**Hand-over note after the customer visit**

The customer is a machining and sheet-metal firm. It sells wafer-handling modules from a catalogue to pilot lines and university clean rooms. It now buys the robot in, with long delivery times, and wants its own: a floor-mounted, four-axis wafer transfer robot with a lift, shoulder, elbow, wrist and vacuum fork. Volume is 300 a year.

What it must do:
- Carry one 300 mm wafer, 0.775 mm thick and 0.13 kg, in and out of pods with slots 10 mm apart.
- Serve three ports 505 mm apart, each entered straight. Their wafer centres lie 750 mm in front of the shoulder axis. A load lock opposite lies up to 950 mm from that axis.
- Lift the wafer at least 400 mm, starting no higher than 950 mm above the mounting face.
- Speeds: lift 500 mm/s; shoulder 250, elbow 320 and wrist 360 deg/s.
- Repeat within 0.1 mm, in an ISO class 1 clean room.

Limits:
- Links and hand together: 210 mm high. Base without mating plugs: 430 mm wide, 420 mm deep. Mass: 60 kg.
- The tool frame has M10 threads at (-146, -264), (154, -263) and (±116, 85) mm, and 8 mm pins at (±93, 85), from the shoulder axis, with the pods toward -y. The frame is not perfectly level.
- The customer's cabinet drives four 200 V servo axes, 850 W in all. House vacuum is -60 to -80 kPa in 6 mm tube.
- Harness and hose must survive a 200 N tug.
- Nothing may drop when power fails. Wear parts must be changeable on site without re-cabling the robot.

Parts and labour should stay under €12,000. The firm cannot grind gear teeth, and will not pay for moulds or casting patterns.

The designer's answer:

**Reaching three ports and a load lock**

1. **Two 360 mm links and a 346 mm hand.** At an outer port the fork points straight ahead, so the wrist stands 505 mm aside and 750 - 346 = 404 mm forward. That is √(505² + 404²) = 647 mm from the shoulder. Two 360 mm links reach 720 mm; two 320 mm links reach 640 mm and miss. Stretched out, the wafer's centre is at 1,066 mm. An arm that only extends radially would save the wrist motor, but would meet an outer port at atan(505/750) = 34 degrees. Each rotary joint turns 170 degrees each way, and with a bent elbow that also covers the load lock behind.

2. **A 3 mm blade.** Blade and pad stand 3 + 1.5 = 4.5 mm under the wafer. A 10 mm slot then leaves 10 - 0.775 - 4.5 = 4.7 mm to share above and below. The root is 7 mm thick, but ends 38 mm behind the wafer's edge. Three 18 mm suction cups hold 3 × 254 mm² × 0.06 N/mm² = 46 N.

**Lifting without sagging or falling**

3. **A ball screw beside the column.** The moving mass is estimated at 23 kg. Accelerating at 5 m/s² takes 23 × (9.8 + 5) = 340 N. A 400 W motor of 1.27 N m on a 10 mm lead gives 1.27 × 628 × 0.9 = 718 N, against a rating of 700 N. At 500 mm/s the screw turns at 3,000 rpm; a 5 mm lead would need 6,000. Only this axis is loaded by gravity, so only its motor has a brake.

4. **A 128 mm column with an 8 mm wall.** The stretched arm's moment is estimated at 43 N m. The column's bend lowers the wafer by 43,000 × 540 / (69,000 × 5.45 × 10⁶) × 1,066 = 0.07 mm. An 80 mm tube with the same wall would give 0.30 mm. The bore also carries leads and air.

5. **Two size 15 rails, 208 mm apart, with four preloaded blocks.** The right rail and its blocks bear on shoulders; the left rail is aligned by running the carriage. Urethane bumpers end the travel. The upper ones hang from brackets on the uprights, so the top plate takes no blow. An overrun is estimated to put 3.7 kN on each bracket. If one 6 mm dowel took it all, its shear would be 3,700 / 28.3 = 131 MPa.

**Turning joints without play**

6. **Bought strain wave reducers at shoulder and elbow.** A gear pair with 0.03 mm of play at 60 mm radius would move the wafer 0.03 × 1,066 / 60 = 0.5 mm, and the shop cannot grind better teeth. A sealed reducer has its own crossed-roller bearing and a hollow shaft. With a 60:36 belt stage the ratio is 51 × 60 / 36 = 85. Both joints share motor, mount, belt and reducer, which saves part types.

7. **Torque needed and given.** The inertias are estimates, drive included.

| Joint | Needed to reach speed | Motor gives continuously | Rated / peak |
|---|---|---|---|
| Shoulder | 2.6 kg m² × 4.4 / 0.3 s = 38 N m | 0.64 × 85 × 0.55 = 30 N m | 21 / 45 N m |
| Elbow | 0.78 × 5.6 / 0.3 s = 15 N m | 30 N m | 16 / 30 N m |
| Wrist | 0.04 × 6.3 / 0.2 s = 1.3 N m | 0.13 × 32 × 0.9 = 3.7 N m | 3 / 4.5 N m |

The reducers are rated at 33 N m and 73 N m peak. Speeding up, the shoulder exceeds its own 21 N m; its mean torque over a work cycle must be worked out before release.

8. **Two belt stages at the wrist.** Ratios of 8:1 and 4:1 give 32:1 in a 48 mm deep link, at less cost than a third reducer. A matched pair of angular-contact bearings carries the hand.

9. **Flat motors inside the links.** Hung under the first link, a 46 mm motor would bring the arm to 186 + 46 = 232 mm, over the 210 mm limit. The arm motors are 46 mm long and the wrist motor 23 mm. They must be made to order.

10. **Stops that give.** With 340 degrees of travel there is little room for a fixed stop. At each joint a pin meets a steel block that floats between urethane buffers, about 3 degrees past the range.

**Keeping dust and cables inside**

11. **Air drawn downward.** A 120 mm fan in the base pulls air in at the joints and round the column. Four 20 mm vents below the column give 1,257 mm². This replaces a bellows, which would flex and wear. Labyrinths guard the joints, and gaskets seal the link lids.

12. **Leads through the joint axes.** An energy chain takes nine lines to the carriage. The arm's leads and vacuum tube go up the column and through the hollow joints, inside fixed liners at shoulder and elbow. Slim couplers part them in the first link, so an arm belt can pass over unplugged leads. A slip ring is unnecessary for 340 degrees.

13. **A connector panel that stays put.** It is screwed to the foot plate, so the rear cover comes off without parting harness or hose. Only the fan's lead has to be unplugged.

**Making 300 a year without moulds**

- Links, foot plate, carriage, mounts and fork: milled 6061. The links are 4 mm-walled tubs, with the motors fitted from above.
- Uprights: sawn extruded angle, with both ends and the rail seat milled in one set-up.
- Column: drawn tube, machined only at its ends.
- Outer covers: laser-cut, bent sheet. Clinch nuts serve where 1 mm sheet is too thin for threads.
- Stops: tempered 42CrMo4. Layshaft: case-hardened and ground.
- Pads: dissipative PEEK in conductive glue, to drain the wafer's charge.
- Bought: motors, reducers, screw, rails, bearings, pulleys, belts, fan, connectors and vacuum units.

**Building it up from the foot plate**

1. Fit the levelling screws, front panel, uprights and rails.
2. Fit the ball screw on its pedestal, then the lift motor and belt.
3. Fit carriage, stop brackets and column. Run the stroke, then tighten the left rail and the screw's nut.
4. Fit energy chain, connectors, board and top plate. Fit the cap that holds the screw's top bearing, and tighten it after another run. Then fit the covers.
5. Fit the shoulder reducer in the column head, then the first link with both drives.
6. Fit elbow ring, second link, wrist drive and hand.
7. Leak-test the vacuum. With the rear cover off again, zero each axis on a gauge pin; then close cover, lids and hand.

For service, each motor slides on slots to slacken its belt, and so does the wrist's layshaft. A well in the foot plate lets the lift belt off. The brake holds the screw only through this belt; slackened under a raised carriage, it could let 23 kg come down on the fitter's hands. The service manual, still to be written, must therefore start this job by driving the carriage down onto its bottom bumpers and switching the cabinet off; only then are the motor bracket's screws loosened. If a dead motor leaves the carriage raised, a square bar cut to length is first wedged upright between foot plate and carriage; this bar isn't in the model yet.

**Verdict on the brief**

| Target | Verdict |
|---|---|
| Three ports, straight entry | Met: 647 mm needed at the wrist, 720 mm available |
| Load lock at 950 mm | Met: the wrist needs 950 - 346 = 604 mm of 720, and the shoulder 180 - acos(604/720) = 147 degrees of 170 |
| Lift and lowest level | Met: 470 mm (at least 400), from 833 mm (at most 950) |
| Links and hand 210 mm high | Met: 188 mm over the screw heads |
| Base 430 × 420 mm | Met: 385 × 376 mm with fan and connectors |
| 60 kg | Met by estimates of 47 to 51 kg; weigh the first unit |
| Wafer and 10 mm slots | Room met: 4.7 mm; fork sag to be tested |
| Speeds | To be tested; the elbow motor must run at 4,530 rpm |
| 0.1 mm repeatability | To be tested |
| ISO class 1 | To be tested; the air flow is unmeasured |
| Tool frame | Bolts and pins match in place, with 3 mm of levelling. But both pin holes are round: one must become a slot, and their play for the plate's tilt be worked out |
| Cabinet | Met: 400 + 200 + 200 + 50 = 850 W at 200 V |
| House vacuum | Met: 6 mm inlet, 46 N grip at -60 kPa |
| 200 N tug | To be tested; yield estimated at 460 N on the hose |
| No drop | To be tested with the lift brake. The wafer's valve is open without current; the buyer must say whether the house vacuum outlasts a power cut |
| On-site service | To be tested on the first unit |
| €12,000 | Not costed: quotes and shop hours are to be added up first; shared drives, belts at the wrist and mould-free parts serve it |

I accept two trade-offs. The fork has no levelling of its own and relies on the foot's screws. There are no home switches, so a lost turn count means zeroing on the gauge pins again. Two more points stay open. The motors' maker must confirm the short lengths before release; if he can't, the links must grow deeper, within the 210 - 188 = 22 mm left. Leads crowd the shoulder's liner and restrict its air to 214 - 101 = 113 mm²; if the measured flow is too weak, that joint needs a reducer with a wider bore.

design.py (build123d, millimetres) builds the pieces and their assembly, and ends with product, the parts list, where each made piece names the folder of its shop programs. Its other words: bodies: what moves as one, the first standing still; joins: how the copies of a body hold; joints: a tree, each at 0 in the pose drawn; stops: copies that meet at the end of a range; couples: gears, screws, belts and cables; cables: drawn only; order: each copy with the way it comes from, and how far; show: about six seconds of the product at work; stands: false if it is held, hung or bolted down; mounted: what a wall, door or bench holds; yearly: how many are made in a year; spec: the ratings, loads, sizes and flows of such a product; drives: what moves each axis; tools: tool points with their payload; unit: two parts of one bought reducer or screw. Part 1 of 5:

FILE: design.py
"""Four-axis wafer transfer robot: lift, shoulder, elbow and wrist, with a three-pad vacuum fork."""

import math
from collections import namedtuple
from functools import cache

from build123d import *


# ---------------------------------------------------------------- axes and pose
LINK = 360  # shoulder to elbow, and elbow to wrist
HAND_REACH = 346  # wrist to the wafer's centre
STROKE, LIFTED = 470, 250
SWING, STOP_SWING = 170, 172  # each way from mid-travel: the controller's limit and the stop pin's
AHEAD = 270  # the shoulder's mid-travel points at the pods
SHOULDER_TURN, ELBOW_TURN, WRIST_TURN = -65, -38, 103

# ---------------------------------------------------------------- threads and fits
PITCH = {3: 0.5, 4: 0.7, 5: 0.8, 6: 1.0, 8: 1.25, 16: 1.0}  # the M16 is fine
CLEAR = {3: 3.4, 4: 4.5, 5: 5.5, 6: 6.6, 8: 9, 10: 11}
HEAD = {3: 5.5, 4: 7, 5: 8.5, 6: 10}  # ISO 4762
COUNTERBORE = {3: 6.5, 4: 8, 5: 10, 6: 11}
LEAD_IN = 0.4
LAY_PRESS = 0.031  # u6, on the ground seat under a pulley's H7 bore
JOURNAL_FIT = 0.004  # k5, under a bearing's inner ring
SLIP = 0.03  # a pilot is this much smaller than its bore
NIP = 0.6  # a clamp stands this far off its face: more than the width of what it holds can fall short
RELIEF = 0.4  # a face that mustn't bear stands this far off: a dado's idle flank, the end of a spigot or dowel
END_FLOAT = 0.2  # of the layshaft between its bearing seats
SMALL_DOWEL, DOWEL, PEDESTAL_DOWEL, FRAME_DOWEL, DOWEL_SET = 3, 4, 6, 8, 8  # the last: how deep the two large ones sit
DOWEL_FLOAT = 0.5  # the second dowel of a pair stands in a slot that points at the first, with this much room each way
PIN_OVER, PIN_UNDER = 0.01, 0.02  # a stop pin is m6, and its hole is reamed undersize
CLINCH_HOLE, COVER_HOLE = 5.4, 5  # self-clinching nut M4; M4 through a bent cover

# ---------------------------------------------------------------- base
FOOT_T, FOOT_LEFT, FOOT_RIGHT = 20, -160, 168
FRONT, REAR = -276, 72
LEFT, RIGHT, BULGE = -156, 140, 160  # outsides of the bright covers
STEP_Y, BULGE_Y = -104, -57  # where the rear cover ends, left and right
FRAME_TOP, TOP_T = 641, 6
BASE_TOP = FRAME_TOP + TOP_T
SHEET, BEND_R = 1, 1
EARS = (60, 130, 97)  # x from, x to and rear edge: they bring the rear bolts out from under the cover
FOOT_BOLTS = [(-146, -264), (154, -263), (-116, 85), (116, 85)]  # M10 on 22 mm washers, into the tool's frame
LEVELLER, LEVELLER_L, LEVELLER_SLOT = 16, 19, (3, 2)  # each bolt passes through a hollow jack screw, so that it can't bend the plate
LEVELLER_FOOT, LEVELLER_RECESS = (20, 3), (21, 5.5)  # diameter and height
FOOT_PINS = [(-93, 85), (93, 85)]  # reamed for the tool's two locating pins
PRY_X, PRY_W, PRY_L, PRY_H = (83, 122), 21, 20, 10  # notches under the front edge
FOOT_POCKET, FOOT_WEB, EARTH_AT = (-120, 54, -82, 46), 7, (90, 36)
TOP_REAR = -88  # the black plate runs on under the bright one

UPRIGHT_X, UPRIGHT_WALL, UPRIGHT_LEG = RIGHT - SHEET, 18, 52  # angle section
UPRIGHT_FRONT, UPRIGHT_REAR = -250, -128
UPRIGHT_L = FRAME_TOP - FOOT_T
UPRIGHT_MID = FOOT_T + UPRIGHT_L / 2
UPRIGHT_ENDS = [(130, -237), (130, -208), (130, -137), (98, -137)]  # M6 in each end
UPRIGHT_DOWELS, TOP_DOWEL_SET = [(114, -137), (130, -222)], 4  # pressed into each end; the plates have a hole for the first and a slot for the second
EYES, EYE_PLUG = [(130, -158)], (13, 2, 12)  # M8 for the lifting eyes; its plug's head, head's height and length
SIDE_SCREWS = [(y, z) for y in (-228, -155) for z in (-250, 250)]  # about mid-height
ANCHOR_SCREWS = (-168, -142)
UPRIGHT_WINDOW = (-230, -160, 25, 230)  # y from and to, and from and to each way from mid-height

RAIL_X, RAIL_W, RAIL_H, RAIL_L, RAIL_PITCH = 104, 15, 12.5, 604, 60  # size 15 profile rail
RAIL_SEAT = UPRIGHT_REAR - 1
RAIL_FLOAT = 0.1  # the right rail lies against its shoulder; the left one stands off, and the carriage lines it up before it is tightened
RAIL_XS = (RAIL_X, RAIL_FLOAT - RAIL_X)
RAIL_HOLES = [(k - 4.5) * RAIL_PITCH for k in range(10)]
BLOCK_W, BLOCK_L, BLOCK_H, BLOCK_HOLES, BLOCK_THREAD = 34, 57, 24, 26, 6

TOP_PLATE_T, COLUMN_GAP = 2, 2
TONGUE = (-109, 89, -125)  # the bright plate's middle reaches further forward
TOP_FRONT_SCREWS = [(-111, -96), (-70, -118), (19, -118), (40, -98), (67, -98)]
TOP_REAR_SCREWS = [(s * x, 55) for x in (62, 97, 132) for s in (-1, 1)]
TAB_X, TAB_Y = (54, 139), 46  # the rear cover's tabs under the bright plate

CAP_X, CAP_W, CAP_Y, CAP_T, CAP_BEVEL = -8, 110, (-250, -140), 11, 25
CAP_SCREWS = [(CAP_X - 48, -163), (CAP_X + 48, -163), (CAP_X, -241)]
CAP_GAP, CAP_SINK = 7, 3  # the top plate is sunk round the cap, out to its front edge

STRIP_X = 42  # the bright front strip begins here
FLANGE_Y, FLANGE_SCREWS = (-250, -110), [(155, -236), (155, -124)]
COVER_BLOCK = (64, 136, UPRIGHT_FRONT - 1, 20)  # x from, x to, rear face, height
BLOCK_TOP_SCREWS = [(74, -258), (126, -258)]
BLOCK_FRONT_SCREWS = [(81, 630), (119, 630)]
RETURN_X = -130  # the left cover wraps the corner to here
GUARD_X, GUARD_H, GUARD_LEG = (-159, -137), 137, 16
GUARD_SCREWS = [(-146, z) for z in (42, 115, 144)]
RETURN_SCREWS = [(-146, z) for z in (363, 535)]
LUG_SIZE, LUG_PITCH, LUG_SINK = (13, 14, 24), 12, 4.5  # a block on the upright takes each of these two
PANEL_AT, PANEL_SLANT, PANEL_W = (-118, -251), -8.5, 161
PANEL_FOOT, PANEL_HEAD, PANEL_SIDE, PANEL_RELIEF = 20, 40, 15, 4  # its four flanges, and the open corners between them
PANEL_FOOT_SCREWS, PANEL_HEAD_SCREWS = [(20, 12), (140, 12)], [(86, 31), (128, 31)]
SKIRT_Z = 10  # the rear cover laps the foot and is screwed to its edges
SKIRT_LEFT, SKIRT_REAR, SKIRT_RIGHT = (-85, 30), (-146, 0, 146), (-35, 3, 41)
CONNECTOR_T, CONNECTOR_END, CONNECTOR_TOP = 2, 63, 176  # the connectors' panel stays when the rear cover comes off
GUSSET_X, GUSSET_Z, GUSSET_FOOT = (100, 137), (30, 90), 18  # each of its legs widens to a foot
GUSSET_Y = (BULGE_Y + CONNECTOR_T / 2, CONNECTOR_END - CONNECTOR_T / 2)
GUSSET_SCREWS = [(x, y - 10) for y in GUSSET_Y for x in (GUSSET_X[0] + 7, GUSSET_X[1] - 7)]
CONNECTOR_X = BULGE - SHEET + CONNECTOR_T

FAN, FAN_T, FAN_HOLES, FAN_Z = 120, 25, 105, 82  # 120 mm fan
PLUG_Y, PLUG_Z, PLUG_CUT, PLUG_HOLES = 3, 78, (76, 26), (94, 28)
INLET_Y, INLET_Z, INLET_D, UNION_IN, UNION_OUT = -34, 156, 12, 12, 22
FAN_LEAD = (-72, 36, 8)  # y, z and diameter of its grommet's hole

# ---------------------------------------------------------------- lift drive
SCREW_Y, SCREW_D, SCREW_LEAD = -195, 20, 10
JOURNAL, PULLEY_JOURNAL = 15, 12
BRIDGE_HALF, TUNNEL_HALF, BRIDGE_SCREWS = 45, 28, (21, 37.5)
PEDESTAL_HALF, PEDESTAL_TOP = 34, 72
SUPPORT_PILOT, SUPPORT_PILOT_H, SUPPORT_FLANGE, SUPPORT_PCD = 40, 17, 15, 50  # FK15 support unit
LIFT_MOTOR_X, BRACKET_TOP, BRACKET_T = 80, 56, 8
SLACK, PULL = 8, 2  # a motor slides so far toward its load to take its belt, and so far back to tension it
BELT_WELL = (-30, 110, 26, 14)  # x from, x to, half width and depth: the belt comes off under the pulleys
SCREW_KEY, LIFT_KEY = (4, 14, 2.5), (5, 14, 3)  # DIN 6885: width, length, depth in the shaft
END_WASHER, END_THREAD = (20, 2), 12  # an M5 screw in each shaft's end keeps its pulley on
DUCT, DUCT_STRIP = (63, 87, -150, -56, 6), (75, -95)  # the lift motor's leads lie sunk in the foot, under a strip
MOTOR_FLANGE, MOTOR_PILOT, MOTOR_PCD, MOTOR_FLANGE_T = 60, 50, 70, 5  # 60 mm servo flange
LIFT_TEETH, LIFT_PITCH, LIFT_BELT_W, LIFT_PULLEY_Z = 24, 5, 15, 26
TOP_BEARING, TOP_FLOAT = (15, 28, 7), 0.6  # 6902; it floats so far each way
ANVIL_WAY = 22  # through the foot: a hollow post backs the screw by its end washer while that bearing is pressed on, so no force passes the support unit
NUT_D, NUT_FLANGE, NUT_FLATS, NUT_FLANGE_T, NUT_L, NUT_PCD = 36, 58, 44, 10, 50, 47  # DIN 69051 form B
NUT_FLOAT = 0.6  # the nut, then the screw's cap, are tightened after a run through the stroke
BUMPER_D, BUMPER_H = 16, 13  # they touch at the ends of the stroke, and give 5 more
BUMPERS, TOP_BUMPER = [(-25, -97), (25, -97)], (111, -95)  # on the foot plate, and under the stop bracket on each upright
LIFT_STOP_X, LIFT_STOP_Z, LIFT_STOP_DEPTH = (101, 125, 138), (550, 633, FRAME_TOP - 0.5), 43  # tip of its head, inside and outside; foot, underside of its head, top
LIFT_STOP_SCREWS, LIFT_STOP_DOWELS = (558, 600), (571, 615)  # heights; each bracket takes 3.7 kN when the lift runs in at full speed and thrust
LIFT_STOP_SET = 12  # so far its dowels reach into it; the lower one takes the shear, and the upper one, in its slot, the tilt

CARRIAGE_LOW = FOOT_T + BUMPER_H
CARRIAGE_H, CARRIAGE_T, DADO = 125, 20, 2
CARRIAGE_SHOULDER = (88, LIFT_STOP_Z[1] - BUMPER_H - STROKE - CARRIAGE_LOW)  # from this x outward, and its height: it meets the upper bumper
CARRIAGE_HALF = RAIL_X + BLOCK_W / 2 + 3
CARRIAGE_FRONT = RAIL_SEAT + BLOCK_H
CARRIAGE_REAR = CARRIAGE_FRONT + CARRIAGE_T
BLOCK_Z, DATUM_EDGE = (30, 95), 2  # the right blocks lie against an edge of this height
SHELF_Z, SHELF_HALF, SHELF_BORE = (37, 77), 68, 100
NUT_BRACKET_Z, NUT_BRACKET_HALF = (77, 117), 32
SHELF_SCREWS = [(x, z) for x in (-50, 0, 50) for z in (47, 67)]
NUT_BRACKET_SCREWS = [(x, z) for x in (-20, 20) for z in (87, 107)]
CHAIN_Y, CHAIN_W, CHAIN_T, CHAIN_R, CHAIN_WALL, LANE = -45, 47, 15, 28, (3, 2), 4.4  # energy chain; nine leads lie side by side in it
CHAIN_END, CHAIN_HOLES = 30, (24, 16)  # its end brackets
CHAIN_L = 360  # between them; 26 more than it needs with the lower bumpers pressed home
TROUGH_W, TROUGH_H, TROUGH_L = 52, 16, 285
STRIP_L, STRIP_W, STRIP_T, STRIP_HOLES = 58, 20, 3, 48
ANCHOR_T, ANCHOR_Y = 12, (-178, -12)
SHELF_PILOT, SHELF_EARTH = 4, (-28, -72)
ARM_PLUG_D, ARM_PLUG_Z, ARM_PLUG_HOLES, ARM_PLUG_T = 42, (45, 95), 44, 3  # the arm's leads and its vacuum tube plug in under the column
VENT_D, VENT_PCD, VENTS = 20, 77, 4  # round it: the fan draws on column, links and hand through these and the hollow joints

JUNCTION_AT, JUNCTION_SIZE, JUNCTION_HOLES, BOARD_T, BOARD_POST = (102, -12), (76, 84), (68, 76), 1.6, 8
JUNCTION_PLUGS = {"trunk": (28, -13, 90), "encoders": (28, 12, 90), "lift": (-20, -34, 0), "brake": (-1, -35, 0), "fan": (-14, 36, 0),
                  "shoulder": (-30, -21, 90), "elbow": (-30, -2, 90), "wrist": (-30, 19, 90), "arm": (-14, 11, 0)}  # x, y and turn of each socket
PLUG_H = 6  # JST sockets
CELL_AT, CELL_PEGS, CELL_PEG_D = (11, 6), [(6, 23.2), (-6, -23.2)], 2.6  # holder for an AA cell

# ---------------------------------------------------------------- column
COLUMN_D, COLUMN_BORE, COLUMN_L = 128, 112, 540
REGISTER, REGISTER_L, REGISTER_PLAY = 114, 9, 0.15  # bored in each end of the tube
COLUMN_PCD, HEAD_PCD, COLUMN_SCREWS = 121, 119.5, 12
COLUMN_DOWEL_TURNS, NECK_DOWEL, CLOCK_SET = (105, 125), [(48, 0)], 5  # a dowel clocks each end of the column, and the neck, and with them the shoulder's stop
NECK_D, NECK_GAP = 102, 24  # what shows between the column and the first link
HEAD_T, HEAD_SPIGOT = 6, 8

# ---------------------------------------------------------------- links; heights count from each link's underside
TAPER, CORNER_R = 30, 60
LID_T = 1.5
GASKET_T, GASKET_SET, GASKET_W, REBATE_W = 1.5, 1, 2.5, 2.8  # foam, squeezed by a third in a rebate inside the lid's screws
WALL, BOSS_R = 4, 5.5
ARM1_HALF, ARM1_NOSE, ARM1_H, ARM1_RIM, ARM1_LID_END = 90, 53, 82, 80.5, 308
ARM1_FLOOR, ARM1_DECK, ARM1_POCKET_R, ARM1_OPEN, ARM1_UNDER = 5, 69, 12.5, 301, 288
ARM1_RIB, ARM1_RIB_Y, ARM1_BOSS_X, ARM1_FLOOR_R = 12, (40, 56), 72, 10.5  # the floor is this thick at the shoulder and along two ribs
ARM1_LID_SCREWS = [(x, s * y) for x, y in ((6, 57), (46, 79), (94, 84), (237, 84), (277, 84)) for s in (1, -1)]
LID_EARTH = [(85, 85)]  # a small screw beside one of them earths the lid
ELBOW_COVER_SCREWS = [(x, s * y) for x, y in ((308, 80), (352, 57)) for s in (1, -1)]
COVER_T, COVER_INSET, COVER_PLAY = 2, 1.5, 0.4  # service covers under elbow and wrist

ARM2_UP = 94  # its underside above the first link's
ARM2_HALF, ARM2_NOSE, ARM2_TIP, ARM2_H, ARM2_RIM, ARM2_LID_END = 65, 53, 35, 48, 46.5, 327
ARM2_STEP, ARM2_STEP_X = 9, 52  # shallower at the elbow
ARM2_FLOOR, ARM2_SEAT, ARM2_DEEP_X, ARM2_LEDGE, ARM2_LEDGE_Y = 3, 16, 67, 9.5, 42
ARM2_DECK, ARM2_POCKET_R, ARM2_OPEN, ARM2_UNDER = 31, 8.5, 321, 308
ARM2_LID_SCREWS = [(-47, 0)] + [(x, s * y) for x, y in ((18, 58), (89, 59), (274, 59), (304, 58)) for s in (1, -1)]
WRIST_COVER_SCREWS = [(x, s * y) for x, y in ((317, 57), (352, 37.5)) for s in (1, -1)]

# ---------------------------------------------------------------- shoulder and elbow: a belt and a reducer each, 85 to 1
# Sealed strain wave reducer, size 20, with a hollow shaft and its own crossed-roller bearing. Heights count from the case's face on the output side.
REDUCTION = 51  # a 50 to 1 set whose circular spline is the output
CASE_D, CASE_H, CASE_PCD, CASE_PILOT = 90, 24, 84, 2
OUTPUT_D, OUTPUT_H, OUTPUT_PCD, OUTPUT_THREAD, SPIGOT_D, SPIGOT_H = 70, 14.5, 62, 7, 50, 7
INPUT_D, INPUT_BORE, INPUT_END, INPUT_PCD, INPUT_THREAD = 30, 21, -30, 25.5, 6
SHOULDER_FACE, ELBOW_FACE = CASE_PILOT - CASE_H, ARM1_DECK + CASE_PILOT  # above the first link's underside; the shoulder's stands on its head
ARM_PULLEYS, ARM_PITCH, ARM_BELT_W, ARM_PULLEY_Z, MOTOR_X = (60, 36), 3, 9, (19, 30), 127
PULLEY_HUB, PULLEY_PILOT, PULLEY_WEB = 38, 3, 5
ARM_FLANGE, ARM_PILOT, ARM_PCD, ARM_FLANGE_T, ARM_MOTOR_L, MOTOR_Z = 80, 70, 90, 7, 46, 33.5  # 80 mm servo flange
MOTOR_SHAFT, MOTOR_KEY = 11, (4, 10, 2.5)
MOUNT_HALF, MOUNT_FOOT, MOUNT_TUNNEL, MOUNT_SLOTS = 53, 6, 25, (27, 47)
LINER_D, LINER_BORE, LINER_REACH, LINER_FLANGE = 19, 16.5, (-50, 39), (34, 2)  # it keeps the leads off the spinning input shaft
LINER_WALL, LINER_LIP, LINER_PLAY, LIP_PLAY = 1.5, 1.5, 0.2, 0.1
LINER_DOWEL, LINER_DOWEL_SET = [(-13.5, 0)], 4.2  # through its flange, against turning
LINER_BEARING = (25, 37, 7)  # 6805, in the pulley: it carries the liner's mouth, and with it the side pull of the leads
MOUTH_FLANGE, MOUTH_L, MOUTH_FLARE = (28, 2), 9, 2
MOUTH_PRESS, MOUTH_JOURNAL_FIT = 0.08, 0.018  # the mouth is so tight on the liner, and in its bearing
NECK_FLOOR, HEAD_PLATE, HEAD_CUP, HEAD_FLOOR = 15, 14, 111, 3.5
RING_D, RING_SKIRT, RING_GAP, RING_CEILING, RING_SPIGOT, RING_SPIGOT_H, RING_DOWEL = 102, 96, 0.5, 87.5, 50, 2, [(19.5, 0)]

# ---------------------------------------------------------------- end stops
# A pin meets the tooth of a steel block, which floats in a groove between two urethane buffers. They take 25, 13 and 1 J.
Stop = namedtuple("Stop", "radius pin width depth block groove buffer")  # width and depth of the groove; half arcs of block and groove; the buffers' section
SHOULDER_STOP = Stop(43.5, 8, 13, 20, 30, 82, (10, 20))
ELBOW_STOP = Stop(41.5, 6, 11, 12.5, 24, 105, (8, 12))
WRIST_STOP = Stop(25, 3, 5, 8, 28, 56, (4, 8))
STOP_PLAY, STOP_GAP, STOP_SET, STOP_REACH = 1, 0.3, 12, 4
ELBOW_WINDOW, WRIST_WINDOW = 30, 22  # half the arc in which a tooth can travel

# ---------------------------------------------------------------- mastering
# Each axis is zeroed on a ground gauge pin that is pushed through two reamed holes, and is moved lightly onto it from the same side. The pins are service tools.
LIFT_ZERO_PIN, LIFT_ZERO_X = 6, 117  # at mid-stroke, from behind, through the carriage into the right upright
ZERO_PIN, ZERO_DEPTH = 3, 6
SHOULDER_ZERO_Z = -NECK_GAP - HEAD_T / 2  # at mid-travel, from behind, through the head's rim into the neck
ELBOW_ZERO = (42, 60)  # radius and bearing; at mid-travel, down through the second link and the ring into the first link
WRIST_ZERO, WRIST_ZERO_TURN = (42, 70), 45  # the same; so far from mid-travel, down through the wrist block into the second link

# ---------------------------------------------------------------- harness, cable clips and earth screws in the links
# The second link's harness plugs into the column's inside the first link. Their plugs are slim, and pass a liner one by one beside the other leads.
SLIM_PLUG, SLIM_PLUG_OUT, COUPLER_L, TUBE_UNION_L = 9, 10, 50, 32
COUPLER_AT, COUPLER_POST = (180, -47), 10  # three couplers and the tube's union, each in a clip, one above another
PLUG_LANES, SHOULDER_LANES, ELBOW_LANES, UNDER_SHELF = 16, 5.6, 3.2, 16  # the radii on which leads lie side by side; the height of their turn
TUBE_LANE = 5
CLIP_D, SENSOR_CLIP_D, CLIP_W, CLIP_FOOT = 10, 2.5, 8, 2
ARM1_CLIPS, CLIP_POST = [(66, 47), (66, -47)], 40
ARM2_CLIP, SHORT_POST, SENSOR_CLIP = (60, -51), 15, (297, -50)
ARM1_EARTH, ARM2_EARTH = (180, 68), (40, 28)

# ---------------------------------------------------------------- wrist drive: two belts, 32 to 1
FAST_PULLEYS, FAST_PITCH, FAST_BELT_W, FAST_PULLEY_Z, FAST_CENTRES = (16, 128), 2, 6, (35.5, 43.5), 122.8
WRIST_PULLEYS, WRIST_PITCH, WRIST_BELT_W, WRIST_PULLEY_Z, WRIST_CENTRES = (14, 56), 3, 9, (17, 28), 95.4
PULLEY_HOLES = (42, 6, 15)  # circle, count and diameter; the bridge's screws are reached through them
LAY_X = LINK - WRIST_CENTRES
WRIST_MOTOR_X = LAY_X - FAST_CENTRES
LAY_BEARING, BRIDGE_BEARING = (5, 11, 5), (6, 13, 5)  # 685 and 686
FOOT_HALF, FOOT_H, FOOT_SLOT_Y = 52, 6.5, 46.5  # layshaft and motor stand on the link's ledges, and slide there
LAY_HALF, LAY_SLOT_X, LAY_TRAVEL = 16, 9, 4
LAY_BRIDGE, LAY_LEG_Y, LAY_ROOF, LAY_SINK = (12, 27), 15, (29, 35), 3.5  # half length and half width; inside of its legs; its roof
BRIDGE_BOLTS, BRIDGE_DOWELS, BRIDGE_DOWEL_SEAT = [(0, 21), (0, -21)], [(7.5, 21), (-7.5, -21)], 5.5
WRIST_MOTOR_Z, WRIST_MOTOR_SHAFT, WRIST_MOTOR_PILOT, WRIST_MOTOR_HOLES, WRIST_FLANGE = 27.5, 4, 22, 37, 46
WRIST_HUB = (13, 5.5)  # diameter and length, on the motor's pulley
SADDLE_Y, SADDLE_T, SADDLE_SLOT_X, SADDLE_SLACK, SADDLE_PULL = 25, 6, 12, 6, 3
WRIST_BEARING, WRIST_BORE, WRIST_SHOULDER, WRIST_LIP = (25, 37, 7), 18, 28.5, 33  # 71805, a matched pair back to back
WRIST_CLAMP_D, WRIST_CLAMP_T, WRIST_CLAMP_PCD, WRIST_RIM, WRIST_RIM_H = 64, 3, 49, 59, 7.5
WRIST_NUT_D, WRIST_NUT_T, KEY = 38, 7, (3, 8, 1.8)
SIGNAL_AT, SIGNAL_SIZE, SIGNAL_HOLES = (208, -45), (76, 28), [(-34, -4), (34, -4)]
SIGNAL_POST = 6
SIGNAL_PLUGS = {"base": (-22, 0, 90), "valve": (-11, 6, 0), "switch": (14, 6, 0), "sensor": (25, 0, 90)}  # x, y and turn of each socket
VALVE_AT, SWITCH_AT, UNIT_HOLES, VALVE_H, SWITCH_H = (190, 48), (226, 48), 26, 30, 28

# ---------------------------------------------------------------- hand; heights count from its underside
HAND_UP = ARM2_H + 6
HAND_HALF, HAND_FRONT, HAND_H, HAND_CAP_FRONT, HAND_CAP_H, HAND_CAP_WALL = 55, 93, 23, 52, 15, 2
HAND_FLOOR, HAND_FLANGE, HAND_FLANGE_Z, HAND_PCD, HAND_GROOVE = 14, 42, (-2, 4), 32, 3
HAND_ROOM, HAND_BAY = 64, (49, -28, 30)  # a round room for the service coils; end and sides of the bay for fitting and fibres
HAND_CAP_SCREWS = [(24, 45), (24, -45)]
FACE_T, FACE_SCREWS = 2, [(50, 15), (-50, 15)]
SENSOR_Y, SENSOR_W, SENSOR_X, SENSOR_H, WINDOW = 7, 68, (36, 55), 12.5, (58, 9)
SENSOR_SCREWS = [(42, SENSOR_Y + s * 38.5) for s in (1, -1)]
SENSOR_GAP, SENSOR_SEAL = 0.5, (0.8, 4)  # the cap squeezes a foam tape of this thickness and width onto it
FORK_BACK, ROOT_END, ROOT_HALF, ROOT_T, BLADE_T = 35, 158, 46, 7, 3
FORK_FLARE, FORK_WIDE, FORK_TIP, FORK_HALF = 192, 305, 390, 86
PRONG_IN, LOBE_END, THROAT, THROAT_R = 72, 368, 277, 49
FORK_SCREWS = [(x, s * 33) for x in (64, 84) for s in (1, -1)]
FORK_DOWELS = [(74, 20), (74, -20)]
PADS, PAD_D, PAD_H, PAD_SPIGOT, PAD_BORE = [(258, 0), (356, 61), (356, -61)], 20, 1.5, 6, 2.5
PAD_CUP_D, PAD_CUP, GLUE_GAP = 18, 0.4, 0.05
PORT_X, PORT_D, O_RING, O_GROOVE = 43, 3, (7, 1.5), (2.1, 1.2)
CHANNEL_W, CHANNEL_D, FOIL_W, FOIL_T = 4, 1.5, 10, 0.5
FIBRE_WAY, FIBRE_W, FIBRE_HOLE = [(43, 25), (170, 25), (FORK_WIDE, 78), (378, 78)], 2, 4  # a mapping fibre is potted under each side of the fork
FIBRE_WELL, FIBRE_WELL_D = (44.5, 25), 6  # its free tail rises here, and passes loose through the wrist block
FIBRE_PORT, FIBRE_PORT_L = (17, 8), 10  # y each way and height of the ports in the amplifier's back, and their depth; a lever clamps both tails
FIBRE_HEAD, FIBRE_HEAD_X, FIBRE_HEAD_SINK = (8, 10, 2), 382, 2.2  # the beam crosses between the prongs' tips

# ================================================================ features
HIGH = (Align.CENTER, Align.CENTER, Align.MAX)
CUT = Mode.SUBTRACT
UP, DOWN, EAST, WEST, NORTH, SOUTH = (0, 0, 1), (0, 0, -1), (1, 0, 0), (-1, 0, 0), (0, 1, 0), (0, -1, 0)
CENTRE = [(0, 0)]


def facing(way, points):
    """Places on a face that looks that way."""
    return [Location(Plane(origin=p, z_dir=way)) for p in points]


def top(points, z):
    return facing(UP, [(x, y, z) for x, y in points])


def under(points, z):
    return facing(DOWN, [(x, y, z) for x, y in points])


def circle_of(diameter, count, first=0, at=(0, 0)):
    angles = [math.radians(first + 360 * k / count) for k in range(count)]
    return [(at[0] + diameter / 2 * math.cos(a), at[1] + diameter / 2 * math.sin(a)) for a in angles]


def lane(k, z, r, x=0, count=8):
    """One of the places side by side in a connector or a hollow shaft."""
    return (*circle_of(2 * r, count, 180 / count, (x, 0))[k], z)


def corners_of(length, width, at=(0, 0)):
    return [(at[0] + i * length / 2, at[1] + j * width / 2) for i in (-1, 1) for j in (-1, 1)]


def across(points):
    """The points and their mirror images left of the middle."""
    return [(s * x, y) for s in (1, -1) for x, y in points]


def each_side(points):
    """The points and their mirror images across the x axis."""
    return [(x, s * y) for s in (1, -1) for x, y in points]


def moved_by(place, points):
    return [tuple((place * Pos(x, y)).position)[:2] for x, y in points]


def hole(places, d, depth):
    with Locations(*places):
        Cylinder(d / 2, depth, align=HIGH, mode=CUT)


def tapped(places, m, depth):
    """A blind thread, with its tap drill three pitches deeper."""
    hole(places, m, depth)
    hole(places, m - PITCH[m], depth + 3 * PITCH[m])


def seat(places, d, depth):
    """A reamed or bored hole with its lead-in."""
    with Locations(*places):
        Cylinder(d / 2, depth, align=HIGH, mode=CUT)
        Cone(d / 2, d / 2 + LEAD_IN, LEAD_IN, align=HIGH, mode=CUT)


def blind_seat(places, d, depth):
    seat(places, d, depth)
    hole(places, round(d - 0.2, 1), depth + 1)


def jig_seat(places, d, depth):
    """A blind reamed hole that ends in the drill's point."""
    seat(places, d, depth)
    with Locations(*[place * Pos(0, 0, -depth) for place in places]):
        Cone(0, d / 2, 0.18 * d, align=HIGH, mode=CUT)


def dowel_slot(pair, d, depth):
    """A milled slot with its lead-in, for the second dowel of a pair. Its flanks clock the piece, and the dowels' distance may stray."""
    first, second = pair
    mouth = Plane(origin=second.position, x_dir=second.position - first.position, z_dir=Plane(second).z_dir)
    section = slots(CENTRE, d + SLIP + 2 * DOWEL_FLOAT, d + SLIP)
    prism(section, -depth, 0, CUT, mouth)
    extrude(mouth.offset(-LEAD_IN) * section, amount=LEAD_IN, taper=-45, mode=CUT)


def counterbored(places, m, sink, depth):
    hole(places, CLEAR[m], depth)
    hole(places, COUNTERBORE[m], sink)


def countersunk(places, m, depth):
    """For an ISO 10642 head."""
    hole(places, CLEAR[m], depth)
    with Locations(*places):
        Cone(CLEAR[m] / 2, 1.12 * m, 1.12 * m - CLEAR[m] / 2, align=HIGH, mode=CUT)


def prism(sketch, z0, z1, mode=Mode.ADD, plane=Plane.XY):
    extrude(plane.offset(z0) * sketch, amount=z1 - z0, dir=plane.z_dir, mode=mode)


def block(x0, x1, y0, y1, z0, z1, mode=Mode.ADD):
    with Locations(((x0 + x1) / 2, (y0 + y1) / 2, (z0 + z1) / 2)):
        Box(abs(x1 - x0), abs(y1 - y0), abs(z1 - z0), mode=mode)


def turned(*corners):
    """Revolves a half section about z. Each corner is (diameter, z), with its chamfer as a third size."""
    points = []
    for k, corner in enumerate(corners):
        before, here, after = (Vector(c[0] / 2, c[1]) for c in (corners[k - 1], corner, corners[(k + 1) % len(corners)]))
        points += [here + (p - here).normalized() * corner[2] for p in (before, after)] if len(corner) > 2 else [here]
    revolve(Plane.XZ * Face(Wire.make_polygon(points)), Axis.Z)


# ================================================================ sketches
def figure(*corners):
    """A polygon. Each corner is (x, y), with its radius as a third size."""
    with BuildSketch() as sketch:
        with BuildLine():
            Polyline([c[:2] for c in corners], close=True)
        make_face()
        for x, y, radius in (c for c in corners if len(c) > 2 and c[2]):
            fillet(sketch.vertices().sort_by_distance((x, y, 0))[0], radius)
    return sketch.sketch


def panel(x0, x1, y0, y1, radius=0):
    return figure((x0, y0, radius), (x1, y0, radius), (x1, y1, radius), (x0, y1, radius))


def discs(points, d):
    with BuildSketch() as sketch:
        with Locations(*points):
            Circle(d / 2)
    return sketch.sketch


def slots(points, length, width, rotation=0):
    with BuildSketch() as sketch:
        with Locations(*points):
            SlotOverall(length, width, rotation=rotation)
    return sketch.sketch


def eased(shape, radius):
    """A pocket's outline with the round corners that a cutter leaves."""
    with BuildSketch() as sketch:
        add(shape)
        offset(amount=-radius)
        offset(amount=radius)
    return sketch.sketch


def widened(shape, by):
    with BuildSketch() as sketch:
        add(shape)
        offset(amount=by)
    return sketch.sketch


def folded(*points, thick=SHEET):
    """The section of a bent sheet along its middle line; the inside radius grows with the thickness."""
    with BuildSketch() as sketch:
        with BuildLine():
            FilletPolyline(*points, radius=BEND_R * thick / SHEET + thick / 2)
        trace(line_width=thick)
    return sketch.sketch


def arc_slot(radius, width, half, middle=0):
    """An arc with round ends, whose centres lie so far each way from its middle."""
    with BuildSketch() as sketch:
        for side in (1, -1):
            with BuildLine(mode=Mode.PRIVATE) as path:
                CenterArc((0, 0), radius, middle, side * half)
            SlotArc(path.line.edges()[0], width)
    return sketch.sketch


def arc_band(radius, width, start, end):
    """An arc with square ends."""
    with BuildSketch() as sketch:
        with BuildLine():
            CenterArc((0, 0), radius, start, end - start)
        trace(line_width=width)
    return sketch.sketch


def annulus(inside, outside):
    return discs(CENTRE, outside) - discs(CENTRE, inside)


def stop_groove(stop, middle=0):
    return arc_slot(stop.radius, stop.width, stop.groove, middle)


def stop_window(stop, half, middle=0):
    """The tooth stands out of its groove through this."""
    return arc_slot(stop.radius, stop.pin + STOP_PLAY, half, middle)


def link_outline(half, nose, tip, inset=0):
    """Straight sides that taper to a round nose about each axis."""
    half, nose, tip, corner = half - inset, nose - inset, tip - inset, CORNER_R - inset
    sin, cos = math.sin(math.radians(TAPER)), math.cos(math.radians(TAPER))
    near, far = (half * cos - nose) / sin, LINK - (half * cos - tip) / sin
    return figure((-nose / sin, 0, nose), (near, -half, corner), (far, -half, corner), (LINK + tip / sin, 0, tip), (far, half, corner), (near, half, corner))


def between(shape, x0, x1):
    return shape & panel(x0, x1, -LINK, LINK)


def arm1_outline(inset=0):
    return link_outline(ARM1_HALF, ARM1_NOSE, ARM1_NOSE, inset)


def arm2_outline(inset=0):
    return link_outline(ARM2_HALF, ARM2_NOSE, ARM2_TIP, inset)


@cache
def arm1_opening():
    return eased(between(arm1_outline(WALL), -LINK, ARM1_OPEN) - discs(ARM1_LID_SCREWS + LID_EARTH, 2 * BOSS_R), ARM1_POCKET_R)


@cache
def arm2_opening():
    return eased(between(arm2_outline(WALL), -LINK, ARM2_OPEN) - discs(ARM2_LID_SCREWS, 2 * BOSS_R), ARM2_POCKET_R)


def elbow_cover_outline(play=0):
    return eased(between(arm1_outline(COVER_INSET + play), ARM1_UNDER - WALL + play, 2 * LINK), BOSS_R - play)


def wrist_cover_outline(play=0):
    return eased(between(arm2_outline(COVER_INSET + play), ARM2_UNDER - WALL + play, 2 * LINK), BOSS_R - play)


def hand_outline(front, inset=0):
    half, nose = HAND_HALF - inset, ARM2_TIP - inset
    sin, cos = math.sin(math.radians(TAPER)), math.cos(math.radians(TAPER))
    corner = (half * cos - nose) / sin
    return figure((-nose / sin, 0, nose), (corner, -half, 20 - inset), (front - inset, -half, 1), (front - inset, half, 1), (corner, half, 20 - inset))


def channel(width):
    """The vacuum's way under the fork: along the root to the first pad, then down each prong."""
    with BuildSketch() as sketch:
        for x, y in PADS[1:]:
            with BuildLine(mode=Mode.PRIVATE) as path:
                FilletPolyline(PADS[0], (THROAT - 10, y * 0.55), (FORK_WIDE, y), (x, y), radius=20)
            trace(path.line, line_width=width)
        with Locations(((PORT_X + PADS[0][0]) / 2, 0)):
            Rectangle(PADS[0][0] - PORT_X, width)
        with Locations((PORT_X, 0), *PADS):
            Circle(width / 2 + 2)
    return sketch.sketch


def fibre_groove(side):
    with BuildSketch() as sketch:
        with BuildLine(mode=Mode.PRIVATE) as path:
            FilletPolyline(*[(x, side * y) for x, y in (FIBRE_WELL, *FIBRE_WAY[1:-1], (FIBRE_HEAD_X, FIBRE_WAY[-1][1]))], radius=20)
        trace(path.line, line_width=FIBRE_W)
    return sketch.sketch


def fibre_seat(side):
    """Open toward the other prong."""
    half = FIBRE_HEAD[0] / 2 + GLUE_GAP
    return panel(FIBRE_HEAD_X - half, FIBRE_HEAD_X + half, *sorted(side * (PRONG_IN + y) for y in (-3, FIBRE_HEAD[1] + GLUE_GAP)), 1.6)


def cap_outline():
    x0, x1, (y0, y1) = CAP_X - CAP_W / 2, CAP_X + CAP_W / 2, CAP_Y
    return figure((x0 + CAP_BEVEL, y0, 2), (x1 - CAP_BEVEL, y0, 2), (x1, y0 + CAP_BEVEL, 2), (x1, y1, 2), (x0, y1, 2), (x0, y0 + CAP_BEVEL, 2))


# ================================================================ base
PANEL = Location((*PANEL_AT, 0), (0, 0, PANEL_SLANT))
SCREW_AT, LIFT_MOTOR_AT = (0, SCREW_Y), (LIFT_MOTOR_X, SCREW_Y)
PEDESTAL_SCREWS = corners_of(2 * BRIDGE_SCREWS[0], 2 * BRIDGE_SCREWS[1], SCREW_AT)
PEDESTAL_DOWELS = [(0, SCREW_Y + s * BRIDGE_SCREWS[1]) for s in (1, -1)]
DOWEL_PAIRS = [[(side * x, y) for x, y in UPRIGHT_DOWELS] for side in (1, -1)]
BRACKET_SLOTS = corners_of(2 * BRIDGE_SCREWS[0], 2 * BRIDGE_SCREWS[1], LIFT_MOTOR_AT)
BRACKET_SCREWS = moved_by(Pos((PULL - SLACK) / 2, 0), BRACKET_SLOTS)
JUNCTION_SCREWS = corners_of(*JUNCTION_HOLES, JUNCTION_AT)
FAN_SCREWS = corners_of(FAN_HOLES, FAN_HOLES, (0, FAN_Z))
PLUG_SCREWS = corners_of(*PLUG_HOLES, (PLUG_Y, PLUG_Z))
STRIP_SCREWS = [(DUCT_STRIP[0] + s * STRIP_HOLES / 2, DUCT_STRIP[1]) for s in (-1, 1)]
CHAIN_SCREWS = corners_of(*CHAIN_HOLES, (CHAIN_Y, 0))  # y, and z about the middle of a bracket
LUG_SCREWS = [(UPRIGHT_FRONT + LUG_SIZE[1] / 2, z + LUG_PITCH) for _, z in RETURN_SCREWS]
BLOCKS = [(x, z) for x in RAIL_XS for z in BLOCK_Z]
BLOCK_SCREWS = [p for at in BLOCKS for p in corners_of(BLOCK_HOLES, BLOCK_HOLES, at)]
NUT_HOLES = circle_of(NUT_PCD, 4, 45) + circle_of(NUT_PCD, 2)
NUT_SCREWS = moved_by(Pos(*SCREW_AT), NUT_HOLES)


def skirt_places(out):
    return facing(WEST, [(LEFT + SHEET - out, y, SKIRT_Z) for y in SKIRT_LEFT]) + facing(NORTH, [(x, REAR - SHEET + out, SKIRT_Z) for x in SKIRT_REAR])


def connector_places(out):
    return facing(EAST, [(BULGE - SHEET + out, y, SKIRT_Z) for y in SKIRT_RIGHT])


def lift_stop_places(heights, y, way=NORTH):
    return facing(way, [(sum(LIFT_STOP_X[1:]) / 2, y, z) for z in heights])


def bracket_dowel_pairs():
    """In both faces of the stop bracket, as either may lie on the upright."""
    return [lift_stop_places(LIFT_STOP_DOWELS, side * LIFT_STOP_DEPTH / 2, way) for side, way in ((1, NORTH), (-1, SOUTH))]


def from_both_ends(heights):
    """Heights about an upright's middle, whichever way up it stands."""
    return [side * (z - UPRIGHT_MID) for side in (1, -1) for z in heights]


def make_foot_plate():
    left, right, rear, (x0, x1, edge) = LEFT + SHEET, BULGE - SHEET, REAR - SHEET, EARS
    ear = [(x1, rear, 6.5), (x1, edge, 6), (x0, edge, 6), (x0, rear, 6.5)]
    with BuildPart() as part:
        prism(figure((FOOT_LEFT, FRONT, 3), (FOOT_RIGHT, FRONT, 3), (FOOT_RIGHT, BULGE_Y - 12, 2), (right, BULGE_Y - 12, 6.5), (right, rear, 3), *ear, *[(-x, y, r) for x, y, r in ear[::-1]],
                     (left, rear, 3), (left, STEP_Y - 4, 9), (FOOT_LEFT, STEP_Y - 12, 3)), 0, FOOT_T)
        hole(top(FOOT_BOLTS, FOOT_T), LEVELLER, FOOT_T)  # M16 x 1 through
        hole(under(FOOT_BOLTS, 0), *LEVELLER_RECESS)
        seat(top(FOOT_PINS + across(UPRIGHT_DOWELS[:1]), FOOT_T), FRAME_DOWEL, FOOT_T)
        for pair in DOWEL_PAIRS:
            dowel_slot(top(pair, FOOT_T), FRAME_DOWEL, DOWEL_SET + RELIEF)
        blind_seat(top(PEDESTAL_DOWELS, FOOT_T), PEDESTAL_DOWEL, DOWEL_SET)
        counterbored(under(across(UPRIGHT_ENDS), 0), 6, 7, FOOT_T)
        prism(panel(*FOOT_POCKET, 12), 0, FOOT_T - FOOT_WEB, CUT)
        prism(panel(*BELT_WELL[:2], SCREW_Y - BELT_WELL[2], SCREW_Y + BELT_WELL[2], 20), FOOT_T - BELT_WELL[3], FOOT_T, CUT)
        hole(under([SCREW_AT], 0), ANVIL_WAY, FOOT_T)
        prism(panel(*DUCT[:4], 6.5), FOOT_T - DUCT[4], FOOT_T, CUT)
        prism(slots([(x, FRONT) for x in PRY_X], 2 * PRY_L, PRY_W, 90), 0, PRY_H, CUT)
        tapped(top(PEDESTAL_SCREWS + BRACKET_SCREWS, FOOT_T), 6, 15)
        tapped(top([EARTH_AT] + BUMPERS + FLANGE_SCREWS + GUSSET_SCREWS + moved_by(PANEL, PANEL_FOOT_SCREWS), FOOT_T), 4, 9)
        tapped(top(JUNCTION_SCREWS + STRIP_SCREWS, FOOT_T), 3, 8)
        tapped(skirt_places(0) + connector_places(0), 4, 9)
    return part.part


def make_levelling_screw():
    """It goes in from below and is turned by its slot, up to 3 mm; the bolt through it then locks its thread."""
    (foot, high), (slot, deep) = LEVELLER_FOOT, LEVELLER_SLOT
    with BuildPart() as part:
        turned((CLEAR[10], 0), (foot, 0, 0.3), (foot, high, 0.3), (LEVELLER, high), (LEVELLER, LEVELLER_L, 0.7), (CLEAR[10], LEVELLER_L, 0.3))
        block(-foot, foot, -slot / 2, slot / 2, LEVELLER_L - deep, LEVELLER_L, CUT)
    return part.part


def make_upright():
    """The right one, about its mid-height; turned over, it is the left one."""
    x0, x1, leg, half = UPRIGHT_X - UPRIGHT_WALL, UPRIGHT_X, UPRIGHT_X - UPRIGHT_LEG, UPRIGHT_L / 2
    with BuildPart() as part:
        prism(figure((x0, UPRIGHT_FRONT), (x1, UPRIGHT_FRONT), (x1, UPRIGHT_REAR), (leg, UPRIGHT_REAR), (leg, UPRIGHT_REAR - UPRIGHT_WALL), (x0, UPRIGHT_REAR - UPRIGHT_WALL)), -half, half)
        block(leg, RAIL_X + RAIL_W / 2, RAIL_SEAT, UPRIGHT_REAR, -half, half, CUT)  # the rail's seat and shoulder
        for side in (1, -1):
            prism(panel(*UPRIGHT_WINDOW[:2], *sorted(side * z for z in UPRIGHT_WINDOW[2:]), 20), x0, x1, CUT, Plane.YZ)
        tapped(facing(NORTH, [(RAIL_X, RAIL_SEAT, z) for z in RAIL_HOLES]), 4, 10)
        tapped(lift_stop_places(from_both_ends(LIFT_STOP_SCREWS), UPRIGHT_REAR), 6, 14)
        blind_seat(lift_stop_places(from_both_ends(LIFT_STOP_DOWELS), UPRIGHT_REAR), PEDESTAL_DOWEL, DOWEL_SET)
        seat(facing(NORTH, [(LIFT_ZERO_X, UPRIGHT_REAR, 0)]), LIFT_ZERO_PIN, UPRIGHT_WALL)
        tapped(top(UPRIGHT_ENDS, half) + under(UPRIGHT_ENDS, -half), 6, 14)
        tapped(top(EYES, half) + under(EYES, -half), 8, 16)
        jig_seat(top(UPRIGHT_DOWELS, half) + under(UPRIGHT_DOWELS, -half), FRAME_DOWEL, DOWEL_SET)
        tapped(facing(EAST, [(x1, y, z) for y, z in SIDE_SCREWS] + [(x1, y, 0) for y in ANCHOR_SCREWS] + [(x1, y, UPRIGHT_MID - z) for y, z in LUG_SCREWS]), 4, 9)
    return part.part


def make_stop_bracket():
    """It leads the upper bumper's force into the upright, clear of the top plate. About its middle in y; turned round, it is the left one."""
    (tip, inside, outside), (foot, head, crown), half = LIFT_STOP_X, LIFT_STOP_Z, LIFT_STOP_DEPTH / 2
    with BuildPart() as part:
        prism(figure((inside, foot, 2), (outside, foot, 2), (outside, crown, 2), (tip, crown, 1), (tip, head, 1), (inside, head, 5.5)), -half, half, plane=Plane.XZ)
        hole(lift_stop_places(LIFT_STOP_SCREWS, half), CLEAR[6], LIFT_STOP_DEPTH)
        for pair in bracket_dowel_pairs():
            seat(pair[:1], PEDESTAL_DOWEL, half)
            dowel_slot(pair, PEDESTAL_DOWEL, LIFT_STOP_SET + RELIEF)
        hole(top(each_side([(TOP_BUMPER[0], TOP_BUMPER[1] - UPRIGHT_REAR - half)]), crown), 4, crown - head)  # M4 through
    return part.part

def make_top_plate():
    with BuildPart() as part:
        prism(figure((FOOT_LEFT, FRONT + SHEET, 2), (UPRIGHT_X, FRONT + SHEET, 2), (UPRIGHT_X, TOP_REAR, 2), (LEFT + 2, TOP_REAR, 2), (LEFT + 2, STEP_Y, 9), (FOOT_LEFT, STEP_Y - 6, 2)), FRAME_TOP, BASE_TOP)
        prism(panel(CAP_X - CAP_W / 2 - CAP_GAP, CAP_X + CAP_W / 2 + CAP_GAP, FRONT - CAP_GAP, CAP_Y[1] + CAP_GAP, 3.5) - cap_outline(), BASE_TOP - CAP_SINK, BASE_TOP, CUT)
        seat(under(across(UPRIGHT_DOWELS[:1]), FRAME_TOP), FRAME_DOWEL, TOP_DOWEL_SET + RELIEF)
        for pair in DOWEL_PAIRS:
            dowel_slot(under(pair, FRAME_TOP), FRAME_DOWEL, TOP_DOWEL_SET + RELIEF)
        hole(top(across(EYES), BASE_TOP), CLEAR[8], TOP_T)
        countersunk(top(across(UPRIGHT_ENDS[:3]), BASE_TOP), 6, TOP_T)
        countersunk(top(moved_by(PANEL, PANEL_HEAD_SCREWS), BASE_TOP), 4, TOP_T)
        hole(top(BLOCK_TOP_SCREWS, BASE_TOP), CLEAR[4], TOP_T)
        hole(top(CAP_SCREWS + TOP_FRONT_SCREWS, BASE_TOP), 4, TOP_T)  # M4 through
        hole(top([SCREW_AT], BASE_TOP), TOP_BEARING[1] - 4, TOP_T)
    return part.part


def make_screw_cap():
    """Carries the ball screw's top bearing."""
    with BuildPart() as part:
        prism(cap_outline(), BASE_TOP, BASE_TOP + CAP_T)
        seat(under([SCREW_AT], BASE_TOP), TOP_BEARING[1], TOP_BEARING[2] + 2 * TOP_FLOAT)
        hole(under([SCREW_AT], BASE_TOP), TOP_BEARING[1] - 4, TOP_BEARING[2] + 2)
        hole(top(CAP_SCREWS, BASE_TOP + CAP_T), CLEAR[4], CAP_T)
    return part.part


def make_column_plate():
    x0, x1, y = TONGUE
    with BuildPart() as part:
        prism(figure((FOOT_LEFT, STEP_Y, 1), (x0, STEP_Y, 1), (x0, y, 2), (x1, y, 2), (x1, STEP_Y, 1), (RIGHT, STEP_Y, 1), (RIGHT, BULGE_Y, 1),
                     (BULGE, BULGE_Y, 2), (BULGE, REAR, 2), (FOOT_LEFT, REAR, 2)), 0, TOP_PLATE_T)
        hole(top(CENTRE, TOP_PLATE_T), COLUMN_D + 2 * COLUMN_GAP, TOP_PLATE_T)
        hole(top(TOP_FRONT_SCREWS + TOP_REAR_SCREWS, TOP_PLATE_T), COVER_HOLE, TOP_PLATE_T)
    return part.part


def make_rear_cover():
    h, bend = SHEET / 2, BEND_R + SHEET
    with BuildPart() as part:
        prism(folded((LEFT + h, STEP_Y), (LEFT + h, REAR - h), (BULGE - h, REAR - h), (BULGE - h, BULGE_Y + h), (RIGHT, BULGE_Y + h)), 2, BASE_TOP)
        block(RIGHT, BULGE, BULGE_Y, CONNECTOR_END + COVER_PLAY, 0, CONNECTOR_TOP + COVER_PLAY, CUT)  # clears the connector panel
        for side in (1, -1):
            block(side * (EARS[0] - 7), side * (EARS[1] + 7), REAR - SHEET, REAR, 0, FOOT_T + COVER_PLAY, CUT)  # clears the foot's ear
            x0, x1 = sorted(side * x for x in TAB_X)
            block(x0 - 1.5, x1 + 1.5, REAR - SHEET, REAR, BASE_TOP - 2 * bend, BASE_TOP, CUT)  # bend reliefs
            prism(folded((REAR - h, BASE_TOP - 2 * bend), (REAR - h, BASE_TOP - h), (TAB_Y, BASE_TOP - h)), x0, x1, plane=Plane.YZ)
        hole(top(TOP_REAR_SCREWS, BASE_TOP), CLINCH_HOLE, SHEET)
        hole(skirt_places(SHEET), COVER_HOLE, SHEET)
        hole(facing(WEST, [(LEFT, 0, FAN_Z)]), FAN - 6, SHEET)
        hole(facing(WEST, [(LEFT, y, z) for y, z in FAN_SCREWS]), CLINCH_HOLE, SHEET)
        hole(facing(WEST, [(LEFT, *FAN_LEAD[:2])]), FAN_LEAD[2], SHEET)
    return part.part


def make_connector_panel():
    """A channel, screwed to the foot plate's edge and, by a foot on each leg, to its top."""
    x, t, h, (toe, heel), (front, rear), hem = CONNECTOR_X, CONNECTOR_T, CONNECTOR_T / 2, GUSSET_X, GUSSET_Y, FOOT_T + 3 * CONNECTOR_T
    with BuildPart() as part:
        prism(folded((toe, front), (x - h, front), (x - h, rear), (toe, rear), thick=t), 2, CONNECTOR_TOP)
        prism(figure((toe, GUSSET_Z[0]), (RIGHT, GUSSET_Z[1], 10), (RIGHT, CONNECTOR_TOP), (toe, CONNECTOR_TOP)), -CONNECTOR_END, -BULGE_Y, CUT, Plane.XZ)
        for y in GUSSET_Y:
            block(toe, x, y - 3.5 * t, y + 3.5 * t, 0, FOOT_T + 1, CUT)  # the leg clears the foot plate's edge
            block(toe, heel + t, y - t, y + t, 0, hem, CUT)  # bend relief
            prism(folded((y, hem), (y, FOOT_T + h), (y - GUSSET_FOOT, FOOT_T + h), thick=t), toe, heel, plane=Plane.YZ)
        hole(top(GUSSET_SCREWS, FOOT_T + t), COVER_HOLE, t)
        hole(connector_places(t), COVER_HOLE, t)
        hole(facing(EAST, [(x, y, z) for y, z in PLUG_SCREWS]), CLINCH_HOLE, t)
        hole(facing(EAST, [(x, INLET_Y, INLET_Z)]), INLET_D + 0.4, t)
        prism(panel(PLUG_Y - PLUG_CUT[0] / 2, PLUG_Y + PLUG_CUT[0] / 2, PLUG_Z - PLUG_CUT[1] / 2, PLUG_Z + PLUG_CUT[1] / 2, 2), x - t, x, CUT, Plane.YZ)
    return part.part


def make_right_cover():
    h, hem = SHEET / 2, FOOT_T + BEND_R + SHEET + 0.5
    with BuildPart() as part:
        prism(folded((STRIP_X, FRONT + h), (RIGHT - h, FRONT + h), (RIGHT - h, BULGE_Y - COVER_PLAY)), hem, BASE_TOP)
        prism(folded((RIGHT - h, hem), (RIGHT - h, FOOT_T + h), (FOOT_RIGHT - 1, FOOT_T + h)), -FLANGE_Y[1], -FLANGE_Y[0], plane=Plane.XZ)
        hole(top(FLANGE_SCREWS, FOOT_T + SHEET), COVER_HOLE, SHEET)
        hole(facing(SOUTH, [(x, FRONT, z) for x, z in BLOCK_FRONT_SCREWS]), COVER_HOLE, SHEET)
        hole(facing(EAST, [(RIGHT, y, UPRIGHT_MID + z) for y, z in SIDE_SCREWS]), COVER_HOLE, SHEET)
    return part.part


def make_left_cover():
    h, x = SHEET / 2, LEFT + SHEET
    with BuildPart() as part:
        prism(folded((RETURN_X, UPRIGHT_FRONT - h), (x + h, UPRIGHT_FRONT - h), (x + h, STEP_Y + 6)), FOOT_T + 0.5, FRAME_TOP - 0.5)
        hole(facing(WEST, [(x, y, UPRIGHT_MID + z) for y, z in SIDE_SCREWS]), COVER_HOLE, SHEET)
        hole(facing(SOUTH, [(x, UPRIGHT_FRONT - SHEET, z) for x, z in GUARD_SCREWS]), CLINCH_HOLE, SHEET)
        hole(facing(SOUTH, [(x, UPRIGHT_FRONT - SHEET, z) for x, z in RETURN_SCREWS]), COVER_HOLE, SHEET)
    return part.part


def make_cover_lug():
    """It lies against the left upright with x = 0; the cover's screw goes in at z = 0."""
    thick, deep, high = LUG_SIZE
    with BuildPart() as part:
        prism(panel(0, deep, (LUG_PITCH - high) / 2, (LUG_PITCH + high) / 2, 1), -thick, 0, plane=Plane.YZ)
        hole(facing(SOUTH, [(RETURN_SCREWS[0][0] + UPRIGHT_X, 0, 0)]), 4, deep)  # M4 through
        counterbored(facing(WEST, [(-thick, deep / 2, LUG_PITCH)]), 4, LUG_SINK, thick)
    return part.part


def make_corner_guard():
    h, y = SHEET / 2, UPRIGHT_FRONT - 2 * SHEET
    with BuildPart() as part:
        prism(folded((GUARD_X[1], y + h), (GUARD_X[0] + h, y + h), (GUARD_X[0] + h, y + GUARD_LEG)), FOOT_T + 0.5, FOOT_T + GUARD_H)
        hole(facing(SOUTH, [(x, y, z) for x, z in GUARD_SCREWS]), COVER_HOLE, SHEET)
    return part.part


def make_front_panel():
    """A tray: the flanges down its sides keep it from bowing."""
    h = SHEET / 2
    with BuildPart() as part:
        prism(folded((PANEL_FOOT, FOOT_T + h), (h, FOOT_T + h), (h, FRAME_TOP - h), (PANEL_HEAD, FRAME_TOP - h)), PANEL_RELIEF, PANEL_W - PANEL_RELIEF, plane=Plane.YZ)
        prism(folded((h, PANEL_SIDE), (h, h), (PANEL_W - h, h), (PANEL_W - h, PANEL_SIDE)), FOOT_T + PANEL_RELIEF, FRAME_TOP - PANEL_RELIEF)
        hole(top(PANEL_FOOT_SCREWS, FOOT_T + SHEET), COVER_HOLE, SHEET)
        hole(top(PANEL_HEAD_SCREWS, FRAME_TOP), CLINCH_HOLE, SHEET)
    return part.part


def make_cover_block():
    x0, x1, y, height = COVER_BLOCK
    with BuildPart() as part:
        prism(panel(x0, x1, FRONT + SHEET, y, 2), FRAME_TOP - height, FRAME_TOP)
        tapped(top(BLOCK_TOP_SCREWS, FRAME_TOP), 4, 8)
        tapped(facing(SOUTH, [(x, FRONT + SHEET, z) for x, z in BLOCK_FRONT_SCREWS]), 4, 8.5)
    return part.part


def make_screw_pedestal():
    """A bridge over the screw's pulley; the belt runs through its tunnel."""
    with BuildPart() as part:
        prism(panel(-PEDESTAL_HALF, PEDESTAL_HALF, SCREW_Y - BRIDGE_HALF, SCREW_Y + BRIDGE_HALF, 3), FOOT_T, PEDESTAL_TOP)
        block(-PEDESTAL_HALF, PEDESTAL_HALF, SCREW_Y - TUNNEL_HALF, SCREW_Y + TUNNEL_HALF, FOOT_T, PEDESTAL_TOP - SUPPORT_PILOT_H, CUT)
        seat(top([SCREW_AT], PEDESTAL_TOP), SUPPORT_PILOT, SUPPORT_PILOT_H)
        tapped(top(circle_of(SUPPORT_PCD, 4, 45, SCREW_AT), PEDESTAL_TOP), 5, 11.5)
        hole(top(PEDESTAL_SCREWS, PEDESTAL_TOP), CLEAR[6], PEDESTAL_TOP - FOOT_T)
        blind_seat(under(PEDESTAL_DOWELS[:1], FOOT_T), PEDESTAL_DOWEL, DOWEL_SET + RELIEF)
        dowel_slot(under(PEDESTAL_DOWELS, FOOT_T), PEDESTAL_DOWEL, DOWEL_SET + RELIEF)
    return part.part


def make_motor_bracket():
    """It slides on its slots to tension the belt."""
    x0, x1 = LIFT_MOTOR_X - PEDESTAL_HALF, LIFT_MOTOR_X + PEDESTAL_HALF
    with BuildPart() as part:
        prism(panel(x0, x1, SCREW_Y - BRIDGE_HALF, SCREW_Y + BRIDGE_HALF, 3), FOOT_T, BRACKET_TOP)
        block(x0, x1, SCREW_Y - TUNNEL_HALF, SCREW_Y + TUNNEL_HALF, FOOT_T, BRACKET_TOP - BRACKET_T, CUT)
        seat(top([LIFT_MOTOR_AT], BRACKET_TOP), MOTOR_PILOT, BRACKET_T)
        hole(top(circle_of(MOTOR_PCD, 4, 45, LIFT_MOTOR_AT), BRACKET_TOP), 4, BRACKET_T)  # M4 through
        prism(slots(BRACKET_SLOTS, CLEAR[6] + SLACK + PULL, CLEAR[6]), FOOT_T, BRACKET_TOP, CUT)
    return part.part
